Hand-over note after the visit to the hotel group

They want a self-driving luggage trolley that leads a guest from the desk to the room. The guest walks behind it and reads a touch screen. Porters are short at night, and guests lose their way in the long corridors. They would take 30 a year.

What they need:
- Carries 50 kg of luggage on a flat area of at least 400 x 450 mm, no more than 400 mm above the floor.
- No larger than 650 mm wide, 850 mm long and 1,350 mm high, and no heavier than 100 kg empty.
- Turns round inside a lift car 1.1 m wide.
- Walks at 0.7 m/s over carpet and stone, climbs 1:12 ramps fully loaded, and stops within 0.3 m.
- The middle of the screen between 950 and 1,200 mm high. Their software runs on a 9.7 inch open-frame touch monitor with a VESA 75 mount.
- Six hours on one charge, on a 24 V system with a mean draw of 90 W.
- Charges itself at their wall docks. These have two sprung fingers 50 mm apart, 105 mm above the floor, which reach 40 mm beyond the dock's face.
- Works among guests and children. ISO 13482 applies. If it touches somebody while backing or docking, it must stop before anything hard reaches them.
- Wet cases must not harm the electrics.

Each hotel has a caretaker with hand tools and no workshop. He must be able to change the battery without taking the outside of the machine apart, and buy wheels and other wearing parts from a catalogue.

They will pay a price that leaves us about 12,000 euros of works cost for each robot, with all tooling spread over the first 30. How and where we make it is open.

# The design

**What the ramp and the lift ask for**

I aim for 80 kg empty, so 130 kg loaded. On a 1:12 ramp the weight pulls back with 130 x 9.81 / 12 = 106 N. Rolling at 2% adds 26 N. With two driven wheels of 150 mm, that is 132 / 2 x 0.075 = 5.0 N m a wheel. A stop at 2 m/s² takes 260 N.

The lift decides where the driven wheels go. With wheels at one end and casters at the other, a body 748 mm long sweeps a circle of about 1.36 m. Even cut to 650 mm it needs about 1.18 m. With the axle in the middle, the bumper's rounded corners sweep 0.90 m. The axle goes in the middle.

**Six wheels on an uneven floor**

A middle axle needs casters at both ends, 520 mm apart. If all six wheels were rigid, the driven pair would hang in the air at the foot of a ramp: with the break in the middle, the gap is 260 / 12 / 2 = 11 mm. So each driven wheel trails on its own sprung arm. The arm swings 6 degrees up and 5.75 down, which moves the tyre about 15 mm each way.

The frame stands on the casters, so the arms don't let it pitch. The spring is 5 mm wire, 38 mm outside, with 5.5 active coils and 32 N/mm. It is squeezed from 69 to 53 mm, which gives about 515 N. It stands 60 mm from the pivot and the wheel 150, so the tyre gets 206 N, and the weight of arm, motor and wheel brings that to about 250 N. At the ramp's foot I estimate 155 N a tyre, still to be tested. With rolling, that asks for a grip of 132 / 310 = 0.43 at most.

Each arm is an 8 mm S355 plate with a welded sleeve, reamed after welding so that heat can't spoil the bore. It turns in flanged plastic bushes on a 12 mm shoulder screw. A rubber buffer ends the rise. A rubber ring ends the fall and keeps the spring seated when the robot is lifted.

**Motors, brakes and stopping**

A bought gear motor gives 0.32 N m x 30 x 0.85 = 8.16 N m, against the 5.0 needed, and 100 rpm or 0.79 m/s. Its gearbox is rated for 1,500 N of radial load. The spring brake holds 0.5 x 30 = 15 N m at the wheel, so on a ramp the tyres' grip is the limit.

A stop from 0.79 m/s takes 0.1 s of reaction and 0.156 m of braking, 235 mm in all. Braking unloads a trailing arm: 130 N at each tyre, acting 45 mm below the pivot, takes 39 N off the 250. The grip needed is 130 / 211 = 0.62. Dry polyurethane should give that; a wet stone floor may not.

**Seeing people, and touching them softly**

No bumper of sensible depth can absorb 235 mm. A laser scanner and two stair sensors therefore guard forward travel, through a safety relay that allows full speed only over free floor. Backing and docking run at 0.1 m/s, where a stop takes 10 + 2.5 = 12.5 mm.

The bumper halves are 34 mm of skinned foam on 4 mm steel carriers, with a switch strip round each half. Hollow cells behind the strip let the foam fold. I expect 15 mm of travel after the switch closes, to be measured on the first cushion. The foam is routed from slab, which needs no mould.

**One pair of hoops for screen and luggage**

The screen needs a support 1.2 m high, and the luggage needs a fence. A single mast of 32 x 1.5 mm tube, standing 837 mm out of the chassis, would bend 11 mm under 200 N at its top, and would still leave the fence to be made. Two lengthwise hoops do both jobs. Their near legs carry the console, and their far legs carry clear PET panes that stop the load from sliding off. A rope on snap hooks closes each long side. Both hoops are the same bent part.

The near legs lean back 35 degrees above about 900 mm, so a standing guest looks squarely at the screen. Its middle is 1,076 mm high. The console's face and cheeks are 1.5 mm steel welded to the hoops, which lets it be shallow.

The four feet drop into 40 mm square sockets with 2 mm of room all round. One M8 screw a leg draws each against its socket's near wall, so small welding errors in the tower don't stop it from going in.

**Chassis, covers and the cost limit**

At 30 a year, a 15,000 euro injection mould would add 500 euros to each robot. That rules out injection-moulded covers:
- The chassis is laser-cut plate and sawn 30 x 30 x 2 tube, welded. One floor plate pattern serves both ends.
- The white covers are 1.2 mm sheet, with rolled corners and folded lips.
- The black band has a deep rim, so it is vacuum formed from ABS on a simple tool, with 2.5 degrees of draft outside.
- The shoulder under the console tapers at its front and sides, and would need many seams in folded sheet. It is sintered from nylon powder in two halves.

Gear motors, wheels, casters, scanner, computer, motor drivers, switches and connectors are bought.

**Battery, dock and wiring**

A 25.6 V, 30 Ah lithium iron phosphate pack holds 768 Wh; six hours at 90 W take 540. The same energy in lead would weigh about 22 kg instead of 9. The pack lies in the middle, above the motors.

Two copper plates in the nose, each 40 wide and 28 high, meet the dock's fingers. They stand 28 mm behind the bumper's front, which leaves 12 mm of the fingers' reach as spring travel.

Cables pass the battery in two lanes, tied to lacing bars. The motor cables hang in bows, so the arms can swing. Everything for the console goes through one keyed 50-pole plug.

A seal of bought foam tape, 15 x 2 mm and halved in width for the ends, runs under the deck's edge, and four slots just outside it let water out above the tyres. On the right it runs past the battery isolator's plate, which is to be tested with water. So are the six deck screws: they stand inside the seal, the mat's holes gather water round their heads, and the right middle one is straight above the isolator.

**Building it and opening it again**

The chassis lies on its top plate for the casters, then gets its arms. Upright, it takes the electrics, battery and bumpers. Band, shoulder and tower follow, then the white covers and the deck. Four screws hold the covers, all reached through the deck opening.

For the battery, the caretaker unhooks a rope, takes out six deck screws and slides the deck out sideways. Two more screws free the strap.

**Check against the note**

- Payload 50 kg: met for the casters, as even two of them would bear 140 / 2 = 70 kg each of their 75. Not shown for the 3 mm deck, whose bending under a case's small wheels is to be worked out; load test to follow.
- Loading area: met, 448 x 504 mm against 400 x 450, and 366 mm high against 400. The six deck screws have heads 3.3 mm high, which would stand out of a 2 mm mat, and a narrower mat would leave a step. So the mat is 4 mm thick, ends 4 mm from the deck's edges and has a hole over each screw. Higher up there is less room, as said below.
- Size: met, 578 x 748 x 1,213 mm against 650 x 850 x 1,350; 644 mm wide with the wider stance.
- Mass: 80 kg aimed at, but the pieces add up to about 90. That is inside the limit; to be weighed. At 90 kg the stop needs a grip of 0.67. The wider stance, ballast and brake lever asked for below must share the 10 kg that are left; at 100 kg the stop would need 0.73 and the ramp's foot 0.49.
- Turning in the lift: met, 0.90 m of the car's 1.1; 0.94 m with the wider stance.
- Speed: met on the level and uphill, 0.79 m/s at the motor's rated speed against 0.7; downhill only 0.5 m/s, for the sake of the stop, which the hotels must be asked about. On level carpet the motors' 2 x 8.16 / 0.075 = 218 N would overcome a drag of 16%; the real drag is to be measured.
- Ramp: travel and torque met, also at 90 kg empty, which asks for 5.3 N m a wheel; grip at the foot, then up to 0.46, to be tested.
- Stop within 0.3 m: 0.235 m calculated on a dry, level floor. Down a 1:12 ramp with full load, a grip of 0.7 leaves only about 1.45 m/s², which gives 0.29 m and nothing to spare. A tilt chip on the control board therefore holds it to 0.5 m/s downhill: 0.05 + 0.5² / 2.9 = 0.14 m. If the chip fails, the 0.29 m remain; at 100 kg they would become 0.079 + 0.79² / 2.6 = 0.32 m, which is too long. The safety relay must therefore guard the downhill limit too, with a tilt sensor of its own. To be tested there and on wet stone, where 0.3 m on the level needs a grip of 0.45; with less, the tyres need a softer tread or stronger springs.
- Screen height and VESA 75: met, 1,076 mm between 950 and 1,200, and a plate with holes 75 mm apart.
- Six hours: met if the mean draw is 90 W, which is to be tested.
- Dock: met on position and reach, with the plates' middles 50 mm apart and 105 mm up, and 12 mm of spring travel; finding it unaided is to be tested.
- Soft stop: to be tested, also with a wide case slid out against its rope.
- ISO 13482: missed as yet, for want of the wider stance, the ballast, the brake lever and the safety relay's tilt sensor; then to be assessed.
- Wet cases: to be tested. If water gets in, the deck screws need sealing washers and the isolator a drip cover.
- Battery change: met, with eight screws and a plug; all covers stay on.
- Catalogue parts: met for wheels, casters, bushes, buffers and battery, and for deck mat and deck seal, which a knife cuts from bought rubber sheet and foam tape; missed for bumper foam and arm springs, which we must supply. For the springs, a catalogue size must be found that fits the seats and gives about 515 N at 53 mm and 32 N/mm; would the hotels accept foam from us?
- 12,000 euros: not costed; parts, labour and a thirtieth of the tooling must be added up before release. Covers without injection moulds, repeated parts and bought drives serve it.

Weak spots:
- The track is narrow, for passing people in corridors. I estimate that 140 N sideways at the hoops' tops tips the empty robot. Among children it must stand wider: casters and driven wheels 33 mm further out each side add 90 x 9.81 x 0.033 / 1.21 = 24 N. That makes it 644 mm wide, which leaves 6 mm for the foam's tolerance. It then sweeps 0.94 m, which still fits the lift. Chassis, covers and bumper must widen with the wheels, and ballast against a climbing child is to be worked out.
- The console's lean leaves about 385 mm of length at the top of a 750 mm case, so such a case stands across the deck. The ropes hang 342 mm apart, but each has about 785 mm from eye to eye, and the way round a case 500 mm wide and 300 mm deep takes about 685. They therefore close round it too. Their slack would let it slide about 85 mm on the mat, 46 mm out past the bumper's side, where it would touch people before the foam does; to be tested in turns. If it slides that far, the ropes need sliders that take up the slack.
- With a flat battery, the brakes release only with 24 V on the nose contacts. There is no hand lever. The brakes need one, under a cover, so that a dead robot can't block an escape route. How it reaches two brakes on swinging arms is to be worked out.

Open points, not yet in the model that follows:
- stance, ballast, brake lever and the safety relay's tilt sensor, which hold up its release
- springs, and the hotels' answer on the bumper foam
- the hotels' answer on downhill speed

design.py (build123d, millimetres) builds the pieces and their assembly, and ends with product, the parts list, where each made piece names the folder of its shop programs. Its other words: bodies: what moves as one, the first standing still; joins: how the copies of a body hold; joints: a tree, each at 0 in the pose drawn; stops: copies that meet at the end of a range; couples: gears, screws, belts and cables; rolls: how it runs on the floor; springs: their two ends; cables: drawn only; order: each copy with the way it comes from, and how far; show: about six seconds of the product at work; along: threaded on before the wire is fixed; carries: the load of its use; yearly: how many are made in a year; spec: the ratings, loads, sizes and flows of such a product; drives: what moves each axis; tools: tool points with their payload. Part 1 of 4:

FILE: design.py
"""Hotel porter robot: a two-wheel drive luggage trolley with two hoops and a touch console.

It drives along +y. The guest walks behind it and reads the console at the -y end.
"""
import math

from build123d import *


# White covers
BODY_W, BODY_L, BODY_R = 510, 680, 30
COVER_T, COVER_Z0, COVER_Z1, COVER_LIP, SEAM = 1.2, 78, 266, 14, 2
NOSE_Y = 276  # seam between skirt and nose cover
SCAN_Z, SCAN_SLOT_H, SCAN_SLOT_Y = 180, 20, 306
MULLION_X, MULLION_W = 165, 6  # inboard of the stair sensors' fans
REAR_SLOT, REAR_LOBE, REAR_SLOT_Z, REAR_EYE, REAR_EYE_Z = (58, 12), (30, 14), 178, (20, 14), 136
SONAR_PORT, SIDE_SONAR_Z = (22, 25, 28), 165  # bore, hole and lip of the pale grommets that the side sensors look through
SIDE_SONAR_YS = (-162, 226)
SONAR_D, SONAR_L, SONAR_THREAD, SONAR_NUT = 18, 45, 40, (24, 4)  # M18 x 1; nut: across flats and height
SONAR_BRACKET, SONAR_BRACKET_X = (30, 3), 233  # the side sensors stay on the chassis when the skirt comes off
NOSE_SONAR = (150, 152)  # x, z
ISOLATOR_Z, ISOLATOR_PORT = 220, 70  # room for finger and thumb in the right side
TAB_T, TAB_W, TAB_H, TAB_REACH = 1.5, 24, 18, 12  # the covers stand on the floor plates by these
TAB_YS, END_TAB_X = (-290, -84), 195
TAB_X, END_TAB_Y = BODY_W / 2 - COVER_T, BODY_L / 2 - COVER_T
STAY_X, STAY_Y, STAY_W = 199, 205, 18  # each cover's two screws, reached through the deck opening
TONGUE = (28, 160)  # backs the seam between the covers

# Black band, deck and shoulder
BAND_W, BAND_L, BAND_R, BAND_Z1, BAND_T, BAND_DRAFT = 514, 684, 32, 375, 3, 2.5  # upright sides with draft
BAND_Z0 = COVER_Z1 + SEAM
TRAY_W, TRAY_L, TRAY_R, TRAY_DRAFT, RIM_R = 480, 650, 16, 5, 5.5  # the sunk floor inside the rim
TYPE_PLATE, TYPE_PLATE_Y, TYPE_PLATE_UP = (75, 35, 0.5), -148, 29  # on the band's left side
DECK_Z, DECK_T, DECK_W, DECK_Y0, DECK_Y1, DECK_R = 357, 3, 456, -244, 268, 8
DECK_SCREWS = [(x, y) for x in (-203, 203) for y in (-228, 0, 250)]
DECK_JACK = (219, -114)  # a deck screw turned in here raises the edge
SEAL_T, SEAL_GAP, SEAL_SIDE, SEAL_END = 2, 1.5, 15, 7.5  # the foam under the deck's edge is squeezed by a quarter
DECK_TOP = DECK_Z + SEAL_GAP + DECK_T
DRAIN, DRAIN_Y = (24, 6), 56
MAT_T, MAT_EDGE, MAT_HOLE = 4, 4, 14  # thicker than the deck screws' heads are high
SHOULDER_Z1, SHOULDER_BACK, SHOULDER_T = 486, -252, 3
SHOULDER_FOOT, SHOULDER_TOP = (504, -337, 30), (340, -321, 14)  # width, front, corner radius
SHOULDER_SCREWS = [(x, -294) for x in (-105, -45, 45, 105)]
BAND_SCREWS = [(x, 296) for x in (-70, 70)]
HARNESS_Y, HARNESS_D, HARNESS_HOLE, HARNESS_LIP = -288, 40, 48, 56  # way for the console's cables
COLLAR_D, COLLAR_T, COLLAR_BORE, COLLAR_BEVEL, LEG_HOLE = 48, 3, 32.8, 1.5, 38
CUFF_D, CUFF_WALL, CUFF_L, CUFF_SCREWS = 38, 2.5, 62, (38, 55)  # sleeve at the foot of each far post

# Bumper halves: soft safety edges, which sense a push from any side
BUMPER_W, BUMPER_L, BUMPER_R, BUMPER_Z0, BUMPER_H = 578, 748, 56, 25, 50
BUMPER_EDGE, BUMPER_GAP, BUMPER_END_R = 10, 24, 16
CARRIER_T, CARRIER_R = 4, 36  # the steel behind the foam is flush with the covers
SWITCH_T, SWITCH_H, SWITCH_IN, SWITCH_SLOT, SWITCH_END = 6, 25, 4, 30, 28  # switch strip, in a slot from below
CELL_W, CELL_L, CELL_PITCH, CELL_DEEP, CELL_WEB = 16, 50, 56, 45, 4  # hollow cells behind the strip give the overtravel
END_CELLS, SIDE_CELLS, CELL_TURN = 4, 5, 19  # counted from each corner; the corner's own cell ends this many degrees short
LEAD_Z, LEAD_SLOT = 18, 16  # where its lead leaves
BRACKET_T, BRACKET_W, BRACKET_Z0, BRACKET_REACH, BRACKET_HOLE, BRACKET_PITCH = 4, 70, 45, 28, 18, 50
BRACKET_R = 2 * BRACKET_T  # inside radius at which S355 plate folds cold
BRACKET_X, BRACKET_Y = 90, 162  # on the end and on the sides

# Hoops, panes and ropes
HOOP_D, HOOP_WALL, HOOP_X, HOOP_FAR_Y, HOOP_TOP_Z, HOOP_R, HOOP_FAR_R = 32, 1.5, 148, 298, 1194, 90, 170
HOOP_DEPTH = 40  # from the console's face to the middle of the tube
HOOP_GAP = 2 * HOOP_X - HOOP_D
PLUG_D, PLUG_L, PLUG_OUT, PLUG_LEAD = 28.8, 40, 3, 1.5  # tapped plug in each foot of a hoop
CROSSBAR_Z, CROSSBAR_H, CROSSBAR_T = 936, 48, 6
POST_SCREW_ZS, POST_SCREW_PILOT = [CROSSBAR_Z + up for up in (-50, -32, 32, 50)], 2.8  # screws that close the fixing holes for bag hooks
TOP_BAR_D, TOP_BAR_Y, TOP_BAR_HORN = 22, -10, 3.5
PANE_T, PANE_W, PANE_Z0, PANE_SWEEP, PANE_END, PANE_SCREW_X, PANE_SCREW_UP = 4, 256, 385, 40, 30, 116, 14
PANE_Y = HOOP_FAR_Y - CROSSBAR_T / 2  # luggage presses the panes onto their lugs
LUG_T, LUG_H, LUG_ZS = 5, 12, (433, 580, 727)
EYE_T, EYE_D, EYE_HOLE, EYE_OUT = 3, 18, 10, 11
FAR_EYE_Z, NEAR_EYE_Z, FAR_HOOK_DIP, NEAR_HOOK_DIP, ROPE_D = 965, 670, 80, 42, 8
ROPE_SAG = [(248, 820), (165, 715), (50, 622), (-60, 588), (-160, 598)]  # y, z

# Console
CONSOLE_W, CONSOLE_T, CONSOLE_Y, CONSOLE_Z0, CONSOLE_Z1, CONSOLE_END_Y = 316, 1.5, -315, 478, 1213, -50
KNEE_Z, LEAN, BROW_R = 915, 35, 75
KNEE_R = HOOP_R + HOOP_DEPTH
HOOP_NEAR_Y = CONSOLE_Y + HOOP_DEPTH
UPRIGHT = Plane((0, CONSOLE_Y, 0), (1, 0, 0), (0, -1, 0))  # the face below the knee
SLOPE = Plane((0, CONSOLE_Y, KNEE_Z), (1, 0, 0), (0, -math.cos(math.radians(LEAN)), math.sin(math.radians(LEAN))))
SCREEN, SCREEN_UP, STRIP, STRIP_UP = (202, 150), 196, (198, 24, 1.5), 298
BUTTON_UP, BUTTON_X, START_D, BUTTON_D = 87, 73, 30, 19
TAG_PITCH, START_TAGS = 7, (3, 2)  # solder tags; the start button has a pair each for lamp, control board and safety relay
STOP_AT = (120, 725)
CARD_D, CARD_DISH, CARD_Z, LABEL, LABEL_Z = 45, (33, 1), 825, (228, 128, 0.5), 654
MONITOR, VESA, MONITOR_SOCKET_X = (226, 176, 19), 75, 40  # VESA 75 with four M4
GASKET_T, GASKET_GAP = 3, 2  # the foam is squeezed by a third
MONITOR_STUDS = [(x, SCREEN_UP + y) for x in (-121, 121) for y in (-50, 50)]
MONITOR_PLATE, STANDOFF_L = (256, 116, 2), 20
READER, READER_STUDS = (64, 64, 12), [(x, CARD_Z) for x in (-40, 40)]
STRAP_W, STRAP_T, STRAP_ZS, STRAP_UP, BACK_SCREW_X = 25, 5, (515, 770), 306, 100
BACK_T, BACK_DEPTH = 1.2, HOOP_DEPTH + 3
SPEAKER_Z, SPEAKER_PITCH = 660, 42
SERVICE_D, SERVICE_BUTTONS = 16, [(x, 345) for x in (95, 55)]  # power and brake release, in the console's back under the brow
CONNECTOR, CONNECTOR_PITCH, CONNECTOR_X, CONNECTOR_Y, CONNECTOR_PLATE = (64, 16), 78, 50, CONSOLE_Y + 23, (96, 34, 3)  # the tower's one plug
CONNECTOR_Z = STRAP_ZS[1] - STRAP_W / 2 - CONNECTOR_PLATE[2]
CONNECTOR_BACK, CONNECTOR_FRONT, CONNECTOR_GRIP, LATCH_W, LATCH_UP = 12, 10, 26, 6, 3

# Chassis
TUBE, TUBE_WALL = 30, 2
POST_X, POST_YS, RING_Z = 225, (105, 260), 180
FLOOR_Z, FLOOR_T, FLOOR_W, FLOOR_Y0, FLOOR_Y1, FLOOR_R = 128, 4, 500, 70, 335, 26
TYRE_NOTCH = (48, 8)  # in the floor plate's inner corners
FLOOR_TOP, BAY_Y = FLOOR_Z + FLOOR_T, POST_YS[0] - TUBE / 2
TOP_T, TOP_W, TOP_L, TOP_R, WINDOW_W, WINDOW_Y1 = 4, 488, 650, 20, 380, 234
TOP_Z = DECK_Z - TOP_T
SOCKET, SOCKET_WALL, SOCKET_Z, SOCKET_BOLT_Z, SOCKET_HOLE, FOOT_T, FOOT_LAND = 40, 2, 207, 235, 13, 5, 6
HOOP_FEET = [(x, y) for y in (HOOP_NEAR_Y, HOOP_FAR_Y) for x in (-HOOP_X, HOOP_X)]
SOCKETS = [(x, y + SOCKET / 2 - SOCKET_WALL - HOOP_D / 2) for x, y in HOOP_FEET]  # the legs enter with 2 mm all round, and are all drawn to the near walls
SHELF_W, SHELF_T = 372, 4
SHELF_TOP = RING_Z + SHELF_T
GROMMET_AT, GROMMET_D = (-17, 235), 12
CASTER_X, STOOL = 180, (80, 96, 4)  # all four casters are bolted to stools, so the frame stands on 520 x 360
LANE_X, LACING = 178, (20, 108, 3)  # the cables pass the battery here, tied to upright bars

# Swivel castor, as sold
CASTOR_D = 75  # wheel diameter
CASTOR_W = 25  # tread width
CASTOR_H = 100  # total height, floor to plate top
CASTOR_PL = 77  # plate length
CASTOR_PW = 67  # plate width
CASTOR_PT = 2.5  # plate thickness
CASTOR_HX = 61.5  # bolt holes apart, along the plate's length
CASTOR_HY = 51.5  # bolt holes apart, along its width
CASTOR_HOLE = 8.2  # bolt hole
CASTOR_OFF = 30  # axle behind the swivel axis
CASTOR_HUB = 32  # hub length, between the fork's legs
CASTOR_AXLE = 8  # axle bolt
CASTOR_T = 2.5  # fork sheet thickness
CASTOR_RACE = 50  # diameter of the swivel bearing
CASTOR_RH = 9  # height of the swivel bearing

# Drive modules; the _X sizes run outward along the axle
# Each wheel trails on a swing arm, whose spring presses the tyre down with 250 N, and 8 N more for each mm that it rises; the casters bear the rest
WHEEL_D, WHEEL_W, WHEEL_X, TREAD = 150, 40, 225, 10
AXLE_Z, PIVOT_Y, PIVOT_Z, GEAR_RATIO = WHEEL_D / 2, 150, 45, 30
SWING = 6  # lets a tyre stand 15 above or below the line of the casters; a 1:12 ramp takes 11
GEAR_X, GEAR_SQUARE, GEAR_PILOT, GEAR_PCD, GEAR_SHAFT, GEAR_NECK = 184, 90, 50, 74, 20, 25
GEAR_L, MOTOR_L, BRAKE_L, ENCODER_L, MOTOR_D, BRAKE_D = 42, 44, 22, 12, 86, 56
ARM_T, ARM_R, ARM_BOSS, ARM_TAIL, ARM_END, PILOT_L = 8, 50, 20, -104, 15, 2.5
ARM_X = GEAR_X + ARM_T / 2
HUB_X, HUB_L, HUB_D, RIM_T = 196, 34, 45, 6
KEY_W, KEY_L, KEY_DEPTH = 6, 28, 3.5  # DIN 6885 A
END_WASHER = (30, 3)
SLEEVE_D, SLEEVE_L, PIN_D, PIN_L, PIN_THREAD, BUSH_D = 22, 90, 12, 100, 10, 14  # the pin is a shoulder screw ISO 7379
FORK_X, FORK_T, FORK_W, FORK_BELOW, END_PLAY = 170, 5, 50, 16, 0.5
FORK_INNER = SLEEVE_L + 2 * (1 + END_PLAY)
SPRING_D, SPRING_WIRE, SPRING_COILS, SPRING_FREE, SPRING_Y = 38, 5, 5.5, 69, 90  # 32 N/mm, 515 N as fitted; the swing also tilts and shears it
SEAT_D, SEAT_T, SEAT_CONE = 38, 5, (27, 24, 6)  # cone: foot, tip, height
SPRING_Z0, SPRING_Z1 = PIVOT_Z + ARM_BOSS + SEAT_T, FLOOR_Z - SEAT_T
BUFFER_D, BUFFER_TIP, BUFFER_H, BUFFER_Y = 25, 21, 10, -80  # ends the wheel's rise
DROOP_X, DROOP_D, DROOP_L, DROOP_THREAD = 160, 10, 80, 8  # a shoulder screw ISO 7379 ends its fall, and keeps the spring seated when the robot is lifted
DROOP_WASHER, DROOP_RING = (30, 10.5, 2.5), (25, DROOP_D - 0.5, 12)  # outside, bore, height; the rubber ring grips the shoulder
STOP_TAB, STOP_TAB_OUT, STOP_SLOT = (54, 41, 6), 12, (24, 14)
STOP_SLOT_AT = (DROOP_X - ARM_X, BUFFER_Y - 1.5 - ARM_TAIL)  # the tab moves further forward in its rise than back in its fall
TAIL_UP = round((FLOOR_Z - BUFFER_H - PIVOT_Z) * math.cos(math.radians(SWING)) - (PIVOT_Y - BUFFER_Y + BUFFER_TIP / 2) * math.sin(math.radians(SWING)) - STOP_TAB[2], 1)
TAIL_Z, DROOP_RING_Z = PIVOT_Z + TAIL_UP, FLOOR_Z - DROOP_L + DROOP_WASHER[2]
RING_EDGE = Vector(PIVOT_Y - BUFFER_Y + math.sqrt(DROOP_RING[0] ** 2 - STOP_SLOT[1] ** 2) / 2, DROOP_RING_Z + DROOP_RING[2] - PIVOT_Z)  # from the pivot to where the tab lands
DROOP = round(math.degrees(math.asin(TAIL_UP / RING_EDGE.length) - math.atan2(RING_EDGE.Y, RING_EDGE.X)), 2)
MOTOR_X = GEAR_X - GEAR_L - MOTOR_L / 2
BRAKE_X = MOTOR_X - (MOTOR_L + BRAKE_L) / 2
ENCODER_X = BRAKE_X - (BRAKE_L + ENCODER_L) / 2
CLIPS = {"Motor": (6, MOTOR_X, -62), "Encoder": (4, ENCODER_X, -62), "Brake": (3, BRAKE_X, -50)}  # cable's diameter, x and y under the shelf
BOW_Z = 160  # the cables bow this high above the floor, which leaves slack for the arm's fall
CLIP_W, CLIP_T, CLIP_REACH = 10, 1.2, 8  # nylon P-clip; reach: from the cable's side to the screw

# Supply, boards and sensors
BATTERY, BELT_W, BELT_T, BELT_SCREW_X = (280, 160, 150), 30, 2, 160
PAD, PAD_SQUEEZE = (260, BELT_W, 5), 1.5
BELT_Z = BATTERY[2] + PAD[2] - PAD_SQUEEZE
ISOLATOR_X, ISOLATOR_PITCH, ISOLATOR_NECK, ISOLATOR_PLATE, OUTLET_Y = 230, 52, 24, (2 * BAY_Y, 84, 4), 50
GUARD_D, GUARD_WALL, GUARD_L = 76, 2, 17  # closes the gap between isolator plate and skirt
PLATE, PLATE_Y, MOUNT_H, MOUNT_PITCH = (374, 104, 2), 174, 15, (358, 48)
PLATE_TOP = FLOOR_TOP + MOUNT_H + PLATE[2]
DRIVER, DRIVER_X, DRIVER_PITCH, SOCKET_PITCH, SOCKET_UP, SOCKET_OUT = (58, 76, 30), 141, 88, 32, 23, 4
RELAY, RELAY_X, RAIL_L, RAIL_PITCH = (45, 99, 114), -78, 56, 42  # 35 mm top-hat rail
COMPUTER, COMPUTER_X, COMPUTER_PITCH, PORT_PITCH, PORT_UP = (140, 100, 45), -82, (154, 70), 12, 26
PORTS = ("supply", "monitor", "reader", "control", "speaker", "aerial", "scanner")
BOARD_T, BOARD_UP, BOARD_EDGE = 1.6, 8, 5
POWER_BOARD, POWER_BOARD_X, CONTROL_BOARD, CONTROL_BOARD_X = (146, 100), 32, (110, 80), 90
POWER_PLUGS = {"battery": (51, 39), "charger": (-40, 39), "left driver": (22, -33), "right driver": (50, -33), "left brake": (-16, -41), "right brake": (-2, -41),
               "console": (-36, -40), "safety": (-64, 0), "computer": (-55, 37), "scanner": (-64, 22), "control": (-64, -24)}
CONTROL_PLUGS = {"power": (30, -32), "bus": (-30, -32), "computer": (-47, 0), "buttons": (-11, -32), "rear": (10, -32), "sonar 1": (47, -22), "sonar 2": (47, -6),
                 "sonar 3": (-30, 32), "sonar 4": (30, 32), "sonar 5": (-10, 32), "sonar 6": (10, 32)}
SENSOR_Y, SENSOR_SCREWS, SENSOR_FLANGE, FLANGE_T = 305, [(-42, -12), (42, -12)], (96, 16), 3  # scanner and rear sensor
DROP_AT, DROP, DROP_PITCH = (205, 322), (32, 16, 24), 24  # in the near corners, 92 ahead of the casters when it creeps back
STAIR_AT, STAIR, STAIR_PITCH, STAIR_DIP = (STAY_X, 291), (50, 24, 16), 40, 25  # under the far socket feet; through the scanner's slot they see the floor 490 ahead of the casters
CHARGE_Y, CHARGE_BLOCK, CHARGE_SCREW_X = 324, (104, 36, 40), 42  # the contacts face the dock above the bumper
CONTACT, CONTACT_X, CONTACT_DOWN, CONTACT_R, CONTACT_SINK, CONTACT_WALL = (28, 40, 4), 25, 23, 3, 9.2, 12
CONTACT_HOLES, TERMINAL_HOLE, TUNNEL_W = [(5, -11), (5, 11)], (-5, 0), 12  # two screws hold each plate; a third clamps the lug to its back, metal on metal
RING_T, RING_REACH, BARREL, LOCK_WASHER = 0.8, 8.5, (3.6, 7), (7.6, 4.1, 0.9)  # angled ring terminal; spring washer DIN 127 B, drawn flat
INSERT_HOLE = (5, 10)  # for M4 inserts
AERIAL_AT = (96, 268)

# Emergency stop button, as sold
STOP_D = 16  # threaded body in the hole
STOP_COLLAR = 20  # collar diameter
STOP_COLLAR_H = 5  # collar height
STOP_HEAD = 30  # mushroom head diameter
STOP_HEAD_H = 14  # head height
STOP_RISE = 27  # head's top above the panel
STOP_TRAVEL = 4  # travel to the latch
STOP_PANEL = 2  # panel thickness that it is drawn for
STOP_MAX_PANEL = 3.5  # thickest panel
STOP_NUT = 20  # fixing ring diameter
STOP_NUT_H = 4  # fixing ring height
STOP_DEEP = 28  # depth behind the panel's front, without solder tabs
STOP_BLOCK_W = 8.8  # width of one contact block
STOP_BLOCK_L = 17.8  # length of the contact blocks
STOP_BLOCKS = 2  # contact blocks side by side
STOP_TERM_W = 2.8  # solder tab's width
STOP_TERM_T = 0.5  # solder tab's thickness
STOP_TERM_L = 6  # solder tab's length

# Snap hook DIN 5299 C, as sold
HOOK_L = 40  # length over all
HOOK_WIRE = 4  # wire diameter
HOOK_WIDE = 20  # width of the wide end
HOOK_EYE = 6  # inner width of the narrow end
HOOK_LOW = 6.6  # height of the gate's rivet
HOOK_TIP = 22.0  # height of the hook's end, where the gate closes

# Weld stud ISO 13918, as sold
STUD_M = 4  # thread, major diameter
STUD_PITCH = 0.7  # thread pitch
STUD_L = 8  # length from the sheet, flange included
STUD_FLANGE = 5.5  # flange diameter
STUD_H = 1  # flange thickness, 0.7 to 1.4

EDGE = 0.5  # chamfer on turned pieces
CLEARANCE = {3: 3.4, 4: 4.5, 5: 5.5, 6: 6.6, 8: 9}
UP = (Align.CENTER, Align.CENTER, Align.MIN)
DOWN = (Align.CENTER, Align.CENTER, Align.MAX)
SIDES = (-1, 1)


def bent_strip(path, t, radii):
    """Section of a sheet that lies left of path, with these inside radii at its bends."""
    near = [Vector(p) for p in path]
    ways = [(b - a).normalized() for a, b in zip(near, near[1:])]
    left = [Vector(-w.Y, w.X) for w in ways]
    far = [p + (a + b) * (t / (1 + a.dot(b))) for p, a, b in zip(near, [left[0], *left], [*left, left[-1]])]
    with BuildSketch() as section:
        Polygon(*near, *far[::-1], align=None)
        for i, radius in enumerate(radii, 1):
            outer, inner = (near[i], far[i]) if ways[i - 1].cross(ways[i]).Z > 0 else (far[i], near[i])
            fillet(section.vertices().sort_by_distance(outer)[0], radius + t)
            fillet(section.vertices().sort_by_distance(inner)[0], radius)
    return section.sketch


def half_section(points):
    """Half section of a turned piece about z, from (diameter, z) corners."""
    with BuildSketch(Plane.XZ) as section:
        Polygon(*[(d / 2, z) for d, z in points], align=None)
    return section.sketch


def grid(pitch, at=(0, 0)):
    return [(at[0] + i * pitch[0] / 2, at[1] + j * pitch[1] / 2) for i in SIDES for j in SIDES]


def slope_y(z, depth=0):
    """y of the leaning face at height z, or of a plane that lies depth behind it."""
    return CONSOLE_Y + depth / math.cos(math.radians(LEAN)) + (z - KNEE_Z) * math.tan(math.radians(LEAN))


def knee(depth):
    return CONSOLE_Y + depth, KNEE_Z - depth * math.tan(math.radians(LEAN / 2))


# ---------------------------------------------------------------- covers

def cover_lip(wall, length):
    """The stiffening lip along the top of a cover's wall, with the piece of wall that it replaces."""
    across = Plane(wall.origin, -wall.z_dir, (-wall.z_dir).cross(Vector(0, 0, 1)))
    return across * Pos(Z=-length / 2) * bent_strip([(0, COVER_Z1 - 4), (0, COVER_Z1), (-COVER_LIP, COVER_Z1)], COVER_T, [COVER_T]), across.z_dir * length


def make_skirt():
    x, y, top = BODY_W / 2, BODY_L / 2, COVER_Z1 - 4
    end = NOSE_Y - SEAM / 2
    with BuildPart() as skirt:
        plan = bent_strip([(-x, end), (-x, -y), (x, -y), (x, end)], COVER_T, [BODY_R - COVER_T] * 2)
        extrude(Pos(Z=COVER_Z0) * plan, COVER_Z1 - COVER_Z0, (0, 0, 1))
        side_l, front_l = end + y - BODY_R - 4, BODY_W - 2 * BODY_R - 8
        walls = [(Plane((s * x, end - side_l / 2, 0), z_dir=(-s, 0, 0)), side_l) for s in SIDES] + [(Plane((0, -y, 0), z_dir=(0, 1, 0)), front_l)]
        for wall, length in walls:  # lips under the band
            with Locations(wall.origin + (0, 0, top)):
                Box(*((6, length + 4) if wall.origin.X else (length + 4, 6)), 10, align=UP, mode=Mode.SUBTRACT)
            lip, way = cover_lip(wall, length)
            extrude(lip, way.length, way.normalized())
        with BuildSketch(Plane.XZ.offset(y)) as ports:
            with Locations((0, REAR_SLOT_Z)):
                Rectangle(*REAR_SLOT)
                Rectangle(*REAR_LOBE, align=(Align.CENTER, Align.MAX))
            with Locations((0, REAR_EYE_Z)):
                Rectangle(*REAR_EYE)
            fillet(ports.vertices(), 3)
        extrude(amount=-COVER_T, mode=Mode.SUBTRACT)
        with BuildSketch(Plane.YZ):
            with Locations([(at, SIDE_SONAR_Z) for at in SIDE_SONAR_YS]):
                Circle(SONAR_PORT[1] / 2)
        extrude(amount=x, both=True, mode=Mode.SUBTRACT)
        with BuildSketch(Plane.YZ):
            with Locations((0, ISOLATOR_Z)):
                Circle(ISOLATOR_PORT / 2)
        extrude(amount=x, mode=Mode.SUBTRACT)
    return skirt.part


def make_nose_cover():
    x, y, start = BODY_W / 2, BODY_L / 2, NOSE_Y + SEAM / 2
    with BuildPart() as nose:
        plan = bent_strip([(x, start), (x, y), (-x, y), (-x, start)], COVER_T, [BODY_R - COVER_T] * 2)
        extrude(Pos(Z=COVER_Z0) * plan, COVER_Z1 - COVER_Z0, (0, 0, 1))
        length = BODY_W - 2 * BODY_R - 8
        with Locations((0, y, COVER_Z1 - 4)):
            Box(length + 4, 6, 10, align=UP, mode=Mode.SUBTRACT)
        lip, way = cover_lip(Plane((0, y, 0), z_dir=(0, -1, 0)), length)
        extrude(lip, way.length, way.normalized())
        with BuildSketch(Plane.XZ.offset(-SCAN_SLOT_Y)):
            with Locations((0, SCAN_Z)):
                Rectangle(BODY_W, SCAN_SLOT_H)
                with GridLocations(2 * MULLION_X, 0, 2, 1):
                    Rectangle(MULLION_W, SCAN_SLOT_H, mode=Mode.SUBTRACT)
        extrude(amount=-y, mode=Mode.SUBTRACT)
        with BuildSketch(Plane.XZ.offset(-y)):
            with Locations([(s * NOSE_SONAR[0], NOSE_SONAR[1]) for s in SIDES]):
                Circle(SONAR_D / 2 + 0.2)
            with Locations((0, FLOOR_Z - CHARGE_BLOCK[2] / 2)):  # window of the charging block
                RectangleRounded(CHARGE_BLOCK[0] + 2 * SEAM, CHARGE_BLOCK[2] + 2 * SEAM, SEAM)
        extrude(amount=COVER_T, mode=Mode.SUBTRACT)
    return nose.part


def cover_angle(reach):
    """Its upright leg lies on the cover at x = 0, its foot on the chassis at z = 0."""
    return Plane.XZ * bent_strip([(-reach, 0), (0, 0), (0, TAB_H)], TAB_T, [TAB_T])


def make_cover_tab():
    with BuildPart() as tab:
        extrude(cover_angle(TAB_REACH), TAB_W / 2, both=True)
    return tab.part


def make_cover_stay():
    with BuildPart() as stay:
        extrude(cover_angle(END_TAB_Y - STAY_Y + STAY_W / 2), STAY_W / 2, both=True)
        with BuildSketch():
            with Locations((STAY_Y - END_TAB_Y, 0)):
                SlotOverall(9, CLEARANCE[5])
        extrude(amount=TAB_T, mode=Mode.SUBTRACT)
    return stay.part


def make_cover_tongue():
    with BuildPart() as tongue:
        with BuildSketch():
            RectangleRounded(*TONGUE, 10)
        extrude(amount=COVER_T / 2, both=True)
    return tongue.part


def band_body(inset, below=0):
    """The band as a solid: its outside, or with the wall as inset the tool that it is formed on."""
    with BuildPart() as body:
        grow = below * math.tan(math.radians(BAND_DRAFT)) - inset
        with BuildSketch(Plane.XY.offset(BAND_Z0 - below)):
            RectangleRounded(BAND_W + 2 * grow, BAND_L + 2 * grow, BAND_R + grow)
        extrude(amount=BAND_Z1 - inset - BAND_Z0 + below, taper=BAND_DRAFT)
        with BuildSketch(Plane.XY.offset(BAND_Z1)):
            RectangleRounded(TRAY_W + 2 * inset, TRAY_L + 2 * inset, TRAY_R + inset)
        extrude(amount=DECK_Z + BAND_T - inset - BAND_Z1, taper=TRAY_DRAFT, mode=Mode.SUBTRACT)
        fillet(body.edges().group_by(Axis.Z)[-1], RIM_R - inset)
        floor = DECK_Z + BAND_T - inset
        fillet(body.edges().filter_by_position(Axis.Z, floor - 0.1, floor + 0.1), BAND_T + inset)
    return body.part


def band_openings():
    with BuildSketch(Plane.XY.offset(DECK_Z - 1)) as openings:
        with Locations((0, (DECK_Y0 + DECK_Y1) / 2)):
            RectangleRounded(DECK_W + 2 * SEAM, DECK_Y1 - DECK_Y0 + 2 * SEAM, DECK_R + SEAM)
        for places, d in ((HOOP_FEET, LEG_HOLE), ([(0, HARNESS_Y)], HARNESS_LIP + 2), (SHOULDER_SCREWS + BAND_SCREWS, 6)):
            with Locations(places):
                Circle(d / 2)
    return openings.sketch


def make_band():
    with BuildPart() as band:
        add(band_body(0))
        add(band_body(BAND_T, below=5), mode=Mode.SUBTRACT)
        extrude(band_openings(), BAND_T + 2, mode=Mode.SUBTRACT)
    return band.part


def make_type_plate():
    with BuildPart() as plate:
        with BuildSketch():
            RectangleRounded(*TYPE_PLATE[:2], 2)
        extrude(amount=TYPE_PLATE[2])
    return plate.part


def make_deck():
    with BuildPart() as deck:
        with BuildSketch():
            with Locations((0, (DECK_Y0 + DECK_Y1) / 2)):
                RectangleRounded(DECK_W, DECK_Y1 - DECK_Y0, DECK_R)
            with Locations(DECK_SCREWS):
                Circle(CLEARANCE[6] / 2, mode=Mode.SUBTRACT)
            with Locations(DECK_JACK):
                Circle(3, mode=Mode.SUBTRACT)  # M6
        extrude(amount=DECK_T)
    return deck.part


def make_deck_seal():
    """Four butted lengths of bought tape, drawn as one; those at the ends are half as wide."""
    with BuildPart() as seal:
        with BuildSketch():
            with Locations((0, (DECK_Y0 + DECK_Y1) / 2)):
                RectangleRounded(DECK_W, DECK_Y1 - DECK_Y0, DECK_R)
                Rectangle(DECK_W - 2 * SEAL_SIDE, DECK_Y1 - DECK_Y0 - 2 * SEAL_END, mode=Mode.SUBTRACT)
            with Locations(DECK_JACK):
                Circle(CLEARANCE[6] / 2, mode=Mode.SUBTRACT)
        extrude(amount=SEAL_T)
    return seal.part


def make_mat():
    """Cut from bought sheet, with holes over the deck's screws and a notch at its jack."""
    with BuildPart() as mat:
        with BuildSketch():
            with Locations((0, (DECK_Y0 + DECK_Y1) / 2)):
                RectangleRounded(DECK_W - 2 * MAT_EDGE, DECK_Y1 - DECK_Y0 - 2 * MAT_EDGE, DECK_R)
            with Locations(DECK_SCREWS + [DECK_JACK]):
                Circle(MAT_HOLE / 2, mode=Mode.SUBTRACT)
        extrude(amount=MAT_T)
    return mat.part


def shoulder_outline(z, width, front, radius, inset=0):
    with BuildSketch(Plane.XY.offset(z)) as outline:
        with Locations((0, (front + SHOULDER_BACK) / 2)):
            RectangleRounded(width - 2 * inset, SHOULDER_BACK - front - 2 * inset, radius - inset)
    return outline.sketch


def make_right_shoulder():
    t, floor, eave = SHOULDER_T, DECK_Z + BAND_T, BAND_Z1 + 0.5  # it seats on the band's floor, clear of the rim
    plinth = (TRAY_W - 12, 6 - TRAY_L / 2, SHOULDER_FOOT[2])  # stands inside the band's rim
    with BuildPart() as shoulder:
        loft([shoulder_outline(eave, *SHOULDER_FOOT), shoulder_outline(SHOULDER_Z1, *SHOULDER_TOP)], ruled=True)
        fillet(shoulder.edges().group_by(Axis.Z)[-1], t)
        extrude(shoulder_outline(floor, *plinth), eave - floor)
        room = [shoulder_outline(eave + t, SHOULDER_FOOT[0] - 2 * t, *SHOULDER_FOOT[1:], inset=t + 0.5), shoulder_outline(SHOULDER_Z1 - t, SHOULDER_TOP[0] + t, *SHOULDER_TOP[1:], inset=t)]
        loft(room, ruled=True, mode=Mode.SUBTRACT)
        extrude(shoulder_outline(floor + t, *plinth, inset=t + 1), eave - floor + 1, mode=Mode.SUBTRACT)
        with BuildSketch(Plane.XY.offset(SHOULDER_Z1)):  # opening for the console
            with Locations((0, CONSOLE_Y - SEAM)):
                Rectangle(CONSOLE_W + 2 * SEAM, BACK_DEPTH + SEAM, align=(Align.CENTER, Align.MIN))
            with Locations((HOOP_X, HOOP_NEAR_Y)):
                Circle(LEG_HOLE / 2)
        extrude(amount=-4 * t, mode=Mode.SUBTRACT)
        with BuildSketch(Plane.XY.offset(floor)):
            with Locations((HOOP_X, HOOP_NEAR_Y)):
                Circle(LEG_HOLE / 2)
            with Locations((0, HARNESS_Y)):
                Circle(HARNESS_D / 2)
            with Locations(SHOULDER_SCREWS):
                Circle(CLEARANCE[5] / 2)
        extrude(amount=t, mode=Mode.SUBTRACT)
        split(bisect_by=Plane.YZ)  # two halves, glued and filled
    return shoulder.part


def make_left_shoulder():
    with BuildPart() as shoulder:
        add(mirror(make_right_shoulder(), Plane.YZ, mode=Mode.PRIVATE))
    return shoulder.part


def plain_ring(outside, bore, length):
    with BuildPart() as ring:
        with BuildSketch():
            Circle(outside / 2)
            Circle(bore / 2, mode=Mode.SUBTRACT)
        extrude(amount=length)
    return ring.part


def make_post_collar():
    with BuildPart() as collar:
        add(plain_ring(COLLAR_D, COLLAR_BORE, COLLAR_T))
        chamfer(collar.edges().group_by(Axis.Z)[-1].sort_by(SortBy.RADIUS)[-1], COLLAR_BEVEL)
    return collar.part


def make_post_sleeve():
    """Holds the collar down on the band; its two screws bear on the post."""
    with BuildPart() as sleeve:
        add(plain_ring(CUFF_D, CUFF_D - 2 * CUFF_WALL, CUFF_L))
        with BuildSketch(Plane.XZ):
            with Locations([(0, z) for z in CUFF_SCREWS]):
                Circle(2)  # M4
        extrude(amount=CUFF_D, mode=Mode.SUBTRACT)
    return sleeve.part


# ---------------------------------------------------------------- bumper

def round_the_end(x, y, radius, t, start):
    """Plan of a strip that runs round the far end from y = start, with these outside sizes."""
    return bent_strip([(x, start), (x, y), (-x, y), (-x, start)], t, [radius - t] * 2)


def bumper_outline():
    with BuildSketch() as plan:
        with Locations((0, (BUMPER_L + BUMPER_GAP) / 4)):
            Rectangle(BUMPER_W, (BUMPER_L - BUMPER_GAP) / 2)
        fillet(plan.vertices().group_by(Axis.Y)[-1], BUMPER_R)
        fillet(plan.vertices().group_by(Axis.Y)[0], BUMPER_END_R)
    return plan.sketch


def switch_plan():
    return round_the_end(BUMPER_W / 2 - SWITCH_IN, BUMPER_L / 2 - SWITCH_IN, BUMPER_R - SWITCH_IN, SWITCH_T, SWITCH_END)


CORNER_X, CORNER_Y, CELL_R = BUMPER_W / 2 - BUMPER_R, BUMPER_L / 2 - BUMPER_R, BUMPER_R - SWITCH_IN - SWITCH_T - CELL_WEB - CELL_W / 2
CELLS = [*[Pos(s * (CORNER_X - (n + 0.5) * CELL_PITCH), CORNER_Y + CELL_R) for s in SIDES for n in range(END_CELLS)],
         *[Pos(s * (CORNER_X + CELL_R), CORNER_Y - (n + 0.5) * CELL_PITCH) * Rot(Z=90) for s in SIDES for n in range(SIDE_CELLS)]]
CORNER_CELLS = [CenterArc((s * CORNER_X, CORNER_Y), CELL_R, 45 - 45 * s + CELL_TURN, 90 - 2 * CELL_TURN) for s in SIDES]


def make_bumper_cushion():
    """Skinned foam. The cells give 13 mm as their ribs fold, and the 12 mm of wall give 6.
    The strip closes after 4, which leaves 15; a stop from creep speed takes 12.5."""
    with BuildPart() as cushion:
        extrude(bumper_outline(), BUMPER_H)
        fillet(cushion.edges().group_by(Axis.Z)[-1], BUMPER_EDGE)
        with BuildSketch():
            RectangleRounded(BODY_W, BODY_L, CARRIER_R)
        extrude(amount=BUMPER_H, mode=Mode.SUBTRACT)
        extrude(switch_plan(), SWITCH_SLOT, (0, 0, 1), mode=Mode.SUBTRACT)
        with BuildSketch():  # the slot's round ends and the way for the lead
            with Locations([(s * (BUMPER_W / 2 - SWITCH_IN - SWITCH_T / 2), SWITCH_END) for s in SIDES]):
                Circle(SWITCH_T / 2)
            with Locations((0, BUMPER_L / 2 - SWITCH_IN - SWITCH_T / 2)):
                Rectangle(LEAD_SLOT, BUMPER_L - BODY_L, align=(Align.CENTER, Align.MAX))
        extrude(amount=SWITCH_SLOT, mode=Mode.SUBTRACT)
        with BuildSketch():
            with Locations(CELLS):
                SlotOverall(CELL_L, CELL_W)
            for arc in CORNER_CELLS:
                SlotArc(arc, CELL_W)
        extrude(amount=CELL_DEEP, mode=Mode.SUBTRACT)
    return cushion.part


def make_switch_strip():
    with BuildPart() as strip:
        extrude(switch_plan(), SWITCH_H, (0, 0, 1))
    return strip.part


def make_bumper_carrier():
    with BuildPart() as carrier:
        extrude(round_the_end(BODY_W / 2, BODY_L / 2, CARRIER_R, CARRIER_T, BUMPER_GAP / 2 + BUMPER_EDGE), BUMPER_H, (0, 0, 1))
        with Locations(Plane.XZ * Pos(0, LEAD_Z)):
            Hole(GROMMET_D / 2)
    return carrier.part


def make_bumper_bracket():
    """Its upright leg lies on the carrier at x = 0, its top under the floor plate at z = 0."""
    with BuildPart() as bracket:
        extrude(Plane.XZ * bent_strip([(0, BRACKET_Z0 - FLOOR_Z), (0, 0), (-BRACKET_REACH, 0)], BRACKET_T, [BRACKET_R]), BRACKET_W / 2, both=True)
        with Locations([(-BRACKET_HOLE, s * BRACKET_PITCH / 2) for s in SIDES]):
            Hole(2.5)  # M5
    return bracket.part


# ---------------------------------------------------------------- hoops and console

HOOP_Z0 = SOCKET_Z + PLUG_OUT
HOOP_PATH = [(HOOP_NEAR_Y, HOOP_Z0), knee(HOOP_DEPTH), (slope_y(HOOP_TOP_Z, HOOP_DEPTH), HOOP_TOP_Z), (HOOP_FAR_Y, HOOP_TOP_Z), (HOOP_FAR_Y, HOOP_Z0)]
HOOP_RADII = [HOOP_R, HOOP_R, HOOP_FAR_R]
CONSOLE_PATH = [(CONSOLE_END_Y, CONSOLE_Z1), (slope_y(CONSOLE_Z1), CONSOLE_Z1), knee(0), (CONSOLE_Y, CONSOLE_Z0)]


def make_hoop():
    with BuildPart() as hoop:
        with BuildLine(Plane.YZ):
            FilletPolyline(*HOOP_PATH[::-1], radius=HOOP_RADII[::-1])
        with BuildSketch(Plane((0, *HOOP_PATH[-1]))):
            Circle(HOOP_D / 2)
            Circle(HOOP_D / 2 - HOOP_WALL, mode=Mode.SUBTRACT)
        sweep()
        with BuildSketch(Plane.XZ):
            with Locations((0, SOCKET_BOLT_Z)):
                Circle(CLEARANCE[8] / 2)
        extrude(amount=BODY_L, both=True, mode=Mode.SUBTRACT)
        with BuildSketch(Plane.XZ.offset(-HOOP_FAR_Y)):
            with Locations([(0, z) for z in POST_SCREW_ZS]):
                Circle(POST_SCREW_PILOT / 2)
        extrude(amount=HOOP_D, mode=Mode.SUBTRACT)
    return hoop.part


def make_hoop_plug():
    """Welded into the tube. Its nose leads the leg into the socket, and a screw draws it against the socket's wall."""
    with BuildPart() as plug:
        Cylinder(PLUG_D / 2, PLUG_L, align=UP)
        chamfer(plug.edges().filter_by(GeomType.CIRCLE), PLUG_LEAD)
        with Locations(Plane.XZ * Pos(0, SOCKET_BOLT_Z - SOCKET_Z)):
            Hole(4)  # M8
    return plug.part


def make_console_skin():
    with BuildPart() as skin:
        extrude(Plane.YZ * bent_strip(CONSOLE_PATH, CONSOLE_T, [BROW_R - CONSOLE_T, KNEE_R - CONSOLE_T]), CONSOLE_W / 2, both=True)
        with BuildSketch(SLOPE):
            with Locations((0, SCREEN_UP)):
                RectangleRounded(*SCREEN, 2)
            with Locations((0, BUTTON_UP)):
                Circle((START_D + 0.5) / 2)
                with GridLocations(2 * BUTTON_X, 0, 2, 1):
                    Circle((BUTTON_D + 0.2) / 2)
        extrude(amount=-CONSOLE_T, mode=Mode.SUBTRACT)
        with BuildSketch(UPRIGHT):
            with Locations((0, CARD_Z)):
                Circle((CARD_D + 1) / 2)
            with Locations(STOP_AT):
                Circle((STOP_D + 0.2) / 2)
        extrude(amount=-CONSOLE_T, mode=Mode.SUBTRACT)
    return skin.part


def make_console_cheek():
    """Fills the side between the skin and the hoop. Drawn flat: x and y are the robot's y and z."""
    to_tube = math.sqrt((HOOP_D / 2) ** 2 - (CONSOLE_W / 2 - CONSOLE_T - HOOP_X) ** 2) + 0.05
    with BuildPart() as cheek:
        with BuildSketch():
            add(bent_strip(CONSOLE_PATH, HOOP_DEPTH, [BROW_R - HOOP_DEPTH, KNEE_R - HOOP_DEPTH]))
            add(bent_strip(CONSOLE_PATH, CONSOLE_T, [BROW_R - CONSOLE_T, KNEE_R - CONSOLE_T]), mode=Mode.SUBTRACT)
            depth, top = HOOP_DEPTH - to_tube, HOOP_TOP_Z + to_tube
            tube = [(0, top), (slope_y(top, depth), top), knee(depth), (CONSOLE_Y + depth, SOCKET_Z)]
            add(bent_strip(tube, HOOP_DEPTH, [HOOP_R - depth] * 2), mode=Mode.SUBTRACT)
        extrude(amount=CONSOLE_T, dir=(0, 0, 1))
    return cheek.part


def make_connector_plate():
    with BuildPart() as plate:
        with BuildSketch():
            with Locations((0, CONSOLE_Y + BACK_DEPTH - CONNECTOR_Y)):
                RectangleRounded(*CONNECTOR_PLATE[:2], 3, align=(Align.CENTER, Align.MAX))
            RectangleRounded(CONNECTOR[0] + 1, CONNECTOR[1] + 1, 2, mode=Mode.SUBTRACT)
            with GridLocations(CONNECTOR_PITCH, 0, 2, 1):
                Circle(1.5, mode=Mode.SUBTRACT)  # M3
        extrude(amount=CONNECTOR_PLATE[2])
    return plate.part


def make_console_back():
    top = CONSOLE_Z1 - 2 * CONSOLE_T
    path = [(slope_y(top, BACK_DEPTH), top), knee(BACK_DEPTH), (CONSOLE_Y + BACK_DEPTH, SHOULDER_Z1 + SEAM)]
    with BuildPart() as back:
        extrude(Plane.YZ * bent_strip(path, BACK_T, [KNEE_R - BACK_DEPTH - BACK_T]), HOOP_GAP / 2 - 1, both=True)
        with BuildSketch(SLOPE.offset(-BACK_DEPTH)):
            with Locations([(s * BACK_SCREW_X, STRAP_UP) for s in SIDES]):
                Circle(CLEARANCE[5] / 2)
            with Locations(SERVICE_BUTTONS):
                Circle((SERVICE_D + 0.4) / 2)
        extrude(amount=-BACK_T, mode=Mode.SUBTRACT)
        with BuildSketch(UPRIGHT.offset(-BACK_DEPTH)):
            with Locations([(s * BACK_SCREW_X, z) for s in SIDES for z in STRAP_ZS]):
                Circle(CLEARANCE[5] / 2)
            with Locations((0, SPEAKER_Z)):
                with GridLocations(SPEAKER_PITCH, SPEAKER_PITCH, 2, 2):
                    Circle(CLEARANCE[3] / 2)
                for radius, count in ((0, 1), (8, 6), (16, 12)):  # sound holes
                    with PolarLocations(radius, count):
                        Circle(2.25)
        extrude(amount=-BACK_T, mode=Mode.SUBTRACT)
    return back.part


def make_console_strap():
    with BuildPart() as strap:
        with BuildSketch():
            Rectangle(HOOP_GAP, STRAP_W)
            with GridLocations(2 * BACK_SCREW_X, 0, 2, 1):
                Circle(2, mode=Mode.SUBTRACT)  # M4
        extrude(amount=STRAP_T)
    return strap.part


def make_crossbar():
    with BuildPart() as bar:
        with BuildSketch():
            Rectangle(HOOP_GAP, CROSSBAR_H)
            with GridLocations(2 * PANE_SCREW_X, 2 * PANE_SCREW_UP, 2, 2):
                Circle(2, mode=Mode.SUBTRACT)  # M4
        extrude(amount=CROSSBAR_T)
    return bar.part


def make_top_bar():
    with BuildPart() as bar:
        with BuildSketch(Plane.YZ):
            Circle(TOP_BAR_D / 2)
            Circle(TOP_BAR_D / 2 - HOOP_WALL, mode=Mode.SUBTRACT)
        extrude(amount=HOOP_GAP / 2 + TOP_BAR_HORN, both=True)
        with GridLocations(2 * HOOP_X, 0, 2, 1):  # notched to the hoops
            Cylinder(HOOP_D / 2, 2 * TOP_BAR_D, mode=Mode.SUBTRACT)
    return bar.part


def make_pane_lug():
    reach = HOOP_GAP / 2 - PANE_SCREW_X
    with BuildPart() as lug:
        with BuildSketch():
            Circle(LUG_H / 2)
            Rectangle(reach, LUG_H, align=(Align.MIN, Align.CENTER))
            Circle(2, mode=Mode.SUBTRACT)  # M4
        extrude(amount=LUG_T)
    return lug.part


def make_rope_eye():
    with BuildPart() as eye:
        with BuildSketch():
            Circle(EYE_D / 2)
            Rectangle(EYE_OUT, EYE_D, align=(Align.MAX, Align.CENTER))
            Circle(EYE_HOLE / 2, mode=Mode.SUBTRACT)
        extrude(amount=EYE_T / 2, both=True)
    return eye.part


LOWER_PANE_SCREWS = [(s * PANE_SCREW_X, z) for z in (*LUG_ZS, CROSSBAR_Z - PANE_SCREW_UP) for s in SIDES]
PANE_BEND_R = HOOP_FAR_R - CROSSBAR_T / 2
PANE_FACE = Plane.XZ.offset(-PANE_Y)
PANE_TOP = Plane(Pos(0, HOOP_FAR_Y - HOOP_FAR_R, HOOP_TOP_Z - HOOP_FAR_R) * Rot(X=PANE_SWEEP) * Pos(0, PANE_BEND_R, PANE_END / 2) * Plane.XZ.location)


def make_lower_pane():
    top = CROSSBAR_Z - SEAM
    with BuildPart() as pane:
        with BuildSketch():
            with Locations((0, (PANE_Z0 + top) / 2)):
                RectangleRounded(PANE_W, top - PANE_Z0, 4)
            with Locations(LOWER_PANE_SCREWS):
                Circle(CLEARANCE[5] / 2, mode=Mode.SUBTRACT)
        extrude(amount=PANE_T)
    return pane.part


def make_upper_pane():
    corner = HOOP_TOP_Z - HOOP_FAR_R + PANE_BEND_R * math.tan(math.radians(PANE_SWEEP / 2))
    end = PANE_TOP.from_local_coords((0, PANE_END / 2, 0))
    with BuildPart() as pane:
        section = bent_strip([(PANE_Y, CROSSBAR_Z + SEAM), (PANE_Y, corner), (end.Y, end.Z)], PANE_T, [PANE_BEND_R - PANE_T])
        extrude(Plane.YZ * section, PANE_W / 2, both=True)
        for face, up in ((PANE_FACE, CROSSBAR_Z + PANE_SCREW_UP), (PANE_TOP, 0)):
            with BuildSketch(face):
                with Locations([(s * PANE_SCREW_X, up) for s in SIDES]):
                    Circle(CLEARANCE[5] / 2)
            extrude(amount=PANE_T, mode=Mode.SUBTRACT)
    return pane.part


def make_pale_strip():
    with BuildPart() as strip:
        with BuildSketch():
            RectangleRounded(*STRIP[:2], 1.5)
        extrude(amount=STRIP[2])
    return strip.part


def make_label():
    with BuildPart() as label:
        with BuildSketch():
            RectangleRounded(*LABEL[:2], 5)
        extrude(amount=LABEL[2])
    return label.part


def make_monitor_plate():
    with BuildPart() as plate:
        with BuildSketch():
            RectangleRounded(*MONITOR_PLATE[:2], 5)
            with Locations([(x, y - SCREEN_UP) for x, y in MONITOR_STUDS] + grid((VESA, VESA))):
                Circle(CLEARANCE[5] / 2, mode=Mode.SUBTRACT)
        extrude(amount=MONITOR_PLATE[2])
    return plate.part


def make_screen_gasket():
    with BuildPart() as gasket:
        with BuildSketch():
            RectangleRounded(*MONITOR[:2], 3)
            RectangleRounded(SCREEN[0] + 6, SCREEN[1] + 6, 2, mode=Mode.SUBTRACT)
        extrude(amount=GASKET_T)
    return gasket.part


# ---------------------------------------------------------------- chassis

CASTER_HOLES = grid((CASTOR_HX, CASTOR_HY))
MOUNTS = grid(MOUNT_PITCH, (0, PLATE_Y))
BRACKETS = [*[Pos(s * (BODY_W / 2 - CARRIER_T), BRACKET_Y) * Rot(Z=90 - 90 * s) for s in SIDES], *[Pos(s * BRACKET_X, BODY_L / 2 - CARRIER_T) * Rot(Z=90) for s in SIDES]]
BRACKET_SCREWS = [tuple((p * Pos(-BRACKET_HOLE, s * BRACKET_PITCH / 2)).position)[:2] for p in BRACKETS for s in SIDES]
BUFFERS, DROOP_SCREWS = [[(s * x, BUFFER_Y) for s in SIDES] for x in (ARM_X, DROOP_X)]
FLANGE_SCREWS = [(x, SENSOR_Y + y) for x, y in SENSOR_SCREWS]
BLOCK_SCREWS = [(s * CHARGE_SCREW_X, CHARGE_Y) for s in SIDES]
DROP_SENSORS = [(s * DROP_AT[0], DROP_AT[1]) for s in SIDES]
DROP_SCREWS = [(x + s * DROP_PITCH / 2, y) for x, y in DROP_SENSORS for s in SIDES]
STAY_SCREWS = [(s * STAY_X, e * STAY_Y) for e in SIDES for s in SIDES]
ISOLATOR_SCREWS = [(s * ISOLATOR_PITCH / 2, 0) for s in SIDES]
CLIP_SCREWS = [(s * (x + d / 2 + CLIP_REACH), y) for d, x, y in CLIPS.values() for s in SIDES]

def make_floor_plate():
    """Serves both ends, so each has a few holes that only the other end uses."""
    with BuildPart() as plate:
        with BuildSketch() as plan:
            with Locations((0, (FLOOR_Y0 + FLOOR_Y1) / 2)):
                Rectangle(FLOOR_W, FLOOR_Y1 - FLOOR_Y0)
            fillet(plan.vertices().group_by(Axis.Y)[-1], FLOOR_R)
            with Locations([(s * FLOOR_W / 2, FLOOR_Y0) for s in SIDES]):
                RectangleRounded(2 * TYRE_NOTCH[0], 2 * TYRE_NOTCH[1], 4, mode=Mode.SUBTRACT)
            for places, d in (([(x, -y) for x, y in BUFFERS], 6),  # M6
                              ([(x, -y) for x, y in DROOP_SCREWS], DROOP_THREAD + 0.2),
                              (MOUNTS + FLANGE_SCREWS, 4),  # M4
                              (DROP_SCREWS, 3.6),
                              (BLOCK_SCREWS, CLEARANCE[4]),
                              (BRACKET_SCREWS, 7),
                              (DROP_SENSORS + [GROMMET_AT], GROMMET_D),
                              ([(s * POST_X, y) for s in SIDES for y in POST_YS], 7)):  # vents of the posts
                with Locations(places):
                    Circle(d / 2, mode=Mode.SUBTRACT)
        extrude(amount=FLOOR_T)
    return plate.part


def make_top_plate():
    start, inside = POST_YS[0] + TUBE / 2, SOCKET - 2 * SOCKET_WALL
    with BuildPart() as plate:
        with BuildSketch():
            RectangleRounded(TOP_W, TOP_L, TOP_R)
            RectangleRounded(WINDOW_W, 2 * BAY_Y, 3, mode=Mode.SUBTRACT)  # battery
            with GridLocations(0, start + WINDOW_Y1, 1, 2):  # trays; the deck's seal runs round all three windows
                RectangleRounded(WINDOW_W, WINDOW_Y1 - start, 3, mode=Mode.SUBTRACT)
            with GridLocations(0, 2 * STAY_Y, 1, 2):  # notches over the covers' screws
                SlotCenterToCenter(2 * STAY_X, 14, mode=Mode.SUBTRACT)
            with GridLocations(DECK_W + DRAIN[1], 2 * DRAIN_Y, 2, 2):
                SlotOverall(*DRAIN, rotation=90, mode=Mode.SUBTRACT)
            with Locations(SOCKETS):
                RectangleRounded(inside, inside, 1, mode=Mode.SUBTRACT)
            for places, d in (([(0, HARNESS_Y)], HARNESS_HOLE),
                              (DECK_SCREWS, 9),  # rivet nuts
                              (SHOULDER_SCREWS + BAND_SCREWS, 4)):  # M4
                with Locations(places):
                    Circle(d / 2, mode=Mode.SUBTRACT)
        extrude(amount=TOP_T)
    return plate.part


def square_tube(size, wall, length):
    with BuildPart() as tube:
        with BuildSketch():
            RectangleRounded(size, size, wall + 1)
            RectangleRounded(size - 2 * wall, size - 2 * wall, 1, mode=Mode.SUBTRACT)
        extrude(amount=length)
    return tube.part


def make_post():
    return square_tube(TUBE, TUBE_WALL, TOP_Z - FLOOR_TOP)


def make_cross_tube():
    return square_tube(TUBE, TUBE_WALL, 2 * POST_X - TUBE)


def make_side_tube():
    return square_tube(TUBE, TUBE_WALL, 2 * POST_YS[0] - TUBE)


def make_hoop_socket():
    with BuildPart() as socket:
        add(square_tube(SOCKET, SOCKET_WALL, TOP_Z - SOCKET_Z))
        with Locations(Plane.XZ * Pos(0, SOCKET_BOLT_Z - SOCKET_Z, SOCKET / 2)):
            Hole(SOCKET_HOLE / 2, SOCKET / 2)
    return socket.part


def make_socket_foot():
    """Ties a socket to its corner post; the hoop stands on it, and a cover's stay lies on its ear. Serves all four corners."""
    post, inner, outer = POST_X - TUBE / 2, AERIAL_AT[0] - 10, STAIR_AT[0] + STAIR_PITCH / 2 + 8
    land, ear, ear_y = HOOP_X - SOCKET / 2 - FOOT_LAND, 2 * STAY_X - post, STAY_Y - 10
    y0, y1 = POST_YS[1] - TUBE / 2, SOCKETS[-1][1] + SOCKET / 2 + FOOT_LAND
    outline = [(land, y0), (ear, y0), (ear, ear_y), (post, ear_y), (post, y0 + TUBE), (outer, y0 + TUBE), (outer, STAIR_AT[1] + 14), (post, y1),
               (land, y1), (land, y1 - SOCKET / 2), (inner, AERIAL_AT[1] + 8), (inner, AERIAL_AT[1] - 8)]
    with BuildPart() as foot:
        with BuildSketch() as plan:
            Polygon(*outline, align=None)
            fillet(plan.vertices().sort_by_distance((post, y0 + TUBE))[1:], 5)
            with Locations((HOOP_X, (HOOP_FAR_Y - HOOP_NEAR_Y) / 2)):
                SlotCenterToCenter(HOOP_FAR_Y + HOOP_NEAR_Y, 8, rotation=90, mode=Mode.SUBTRACT)  # drain
            for places, d in (([AERIAL_AT], CLEARANCE[6]), ([(STAIR_AT[0] + s * STAIR_PITCH / 2, STAIR_AT[1]) for s in SIDES], CLEARANCE[4]),
                              ([(STAY_X, STAY_Y)], 4)):  # M4
                with Locations(places):
                    Circle(d / 2, mode=Mode.SUBTRACT)
        extrude(amount=FOOT_T / 2, both=True)
    return foot.part


def make_battery_shelf():
    with BuildPart() as shelf:
        section = bent_strip([(-BAY_Y, TUBE - 6), (-BAY_Y, 0), (BAY_Y, 0), (BAY_Y, TUBE - 6)], SHELF_T, [SHELF_T] * 2)
        extrude(Plane.YZ * section, SHELF_W / 2, both=True)
        for places, d in (([(s * BELT_SCREW_X, 0) for s in SIDES], 4), (CLIP_SCREWS, 3)):  # M4, M3
            with Locations(places):
                Hole(d / 2)
    return shelf.part


def make_isolator_plate():
    """Ties the inner posts of the right side. The switch's axis is z."""
    with BuildPart() as plate:
        with BuildSketch():
            Rectangle(*ISOLATOR_PLATE[:2])
            Circle(ISOLATOR_NECK / 2 + 0.5, mode=Mode.SUBTRACT)
            with Locations(ISOLATOR_SCREWS):
                Circle(CLEARANCE[4] / 2, mode=Mode.SUBTRACT)
        extrude(amount=ISOLATOR_PLATE[2])
    return plate.part


def make_isolator_guard():
    return plain_ring(GUARD_D, GUARD_D - 2 * GUARD_WALL, GUARD_L)


def make_caster_stool():
    (length, width, t), high = STOOL, FLOOR_Z - CASTOR_H
    with BuildPart() as stool:
        extrude(Plane.YZ * bent_strip([(-width / 2, high), (-width / 2, 0), (width / 2, 0), (width / 2, high)], t, [t] * 2), length / 2, both=True)
        with Locations(CASTER_HOLES):
            Hole(10.5 / 2)  # pilots of the weld nuts
    return stool.part


def make_sonar_bracket():
    """Stands on a floor plate. The sensor's axis is z."""
    width, t = SONAR_BRACKET
    with BuildPart() as bracket:
        with BuildSketch():
            Circle(width / 2)
            Rectangle(width, SIDE_SONAR_Z - FLOOR_TOP, align=(Align.CENTER, Align.MAX))
            Circle((SONAR_D + 0.5) / 2, mode=Mode.SUBTRACT)
        extrude(amount=t / 2, both=True)
    return bracket.part


def make_lacing_bar():
    width, height, t = LACING
    with BuildPart() as bar:
        with BuildSketch() as plan:
            Rectangle(width, height, align=(Align.CENTER, Align.MIN))
            fillet(plan.vertices().group_by(Axis.Y)[-1], 6)
            with Locations((0, height / 2)):
                with GridLocations(0, 12, 1, 8):  # for cable ties
                    Circle(3, mode=Mode.SUBTRACT)
        extrude(amount=t / 2, both=True)
    return bar.part
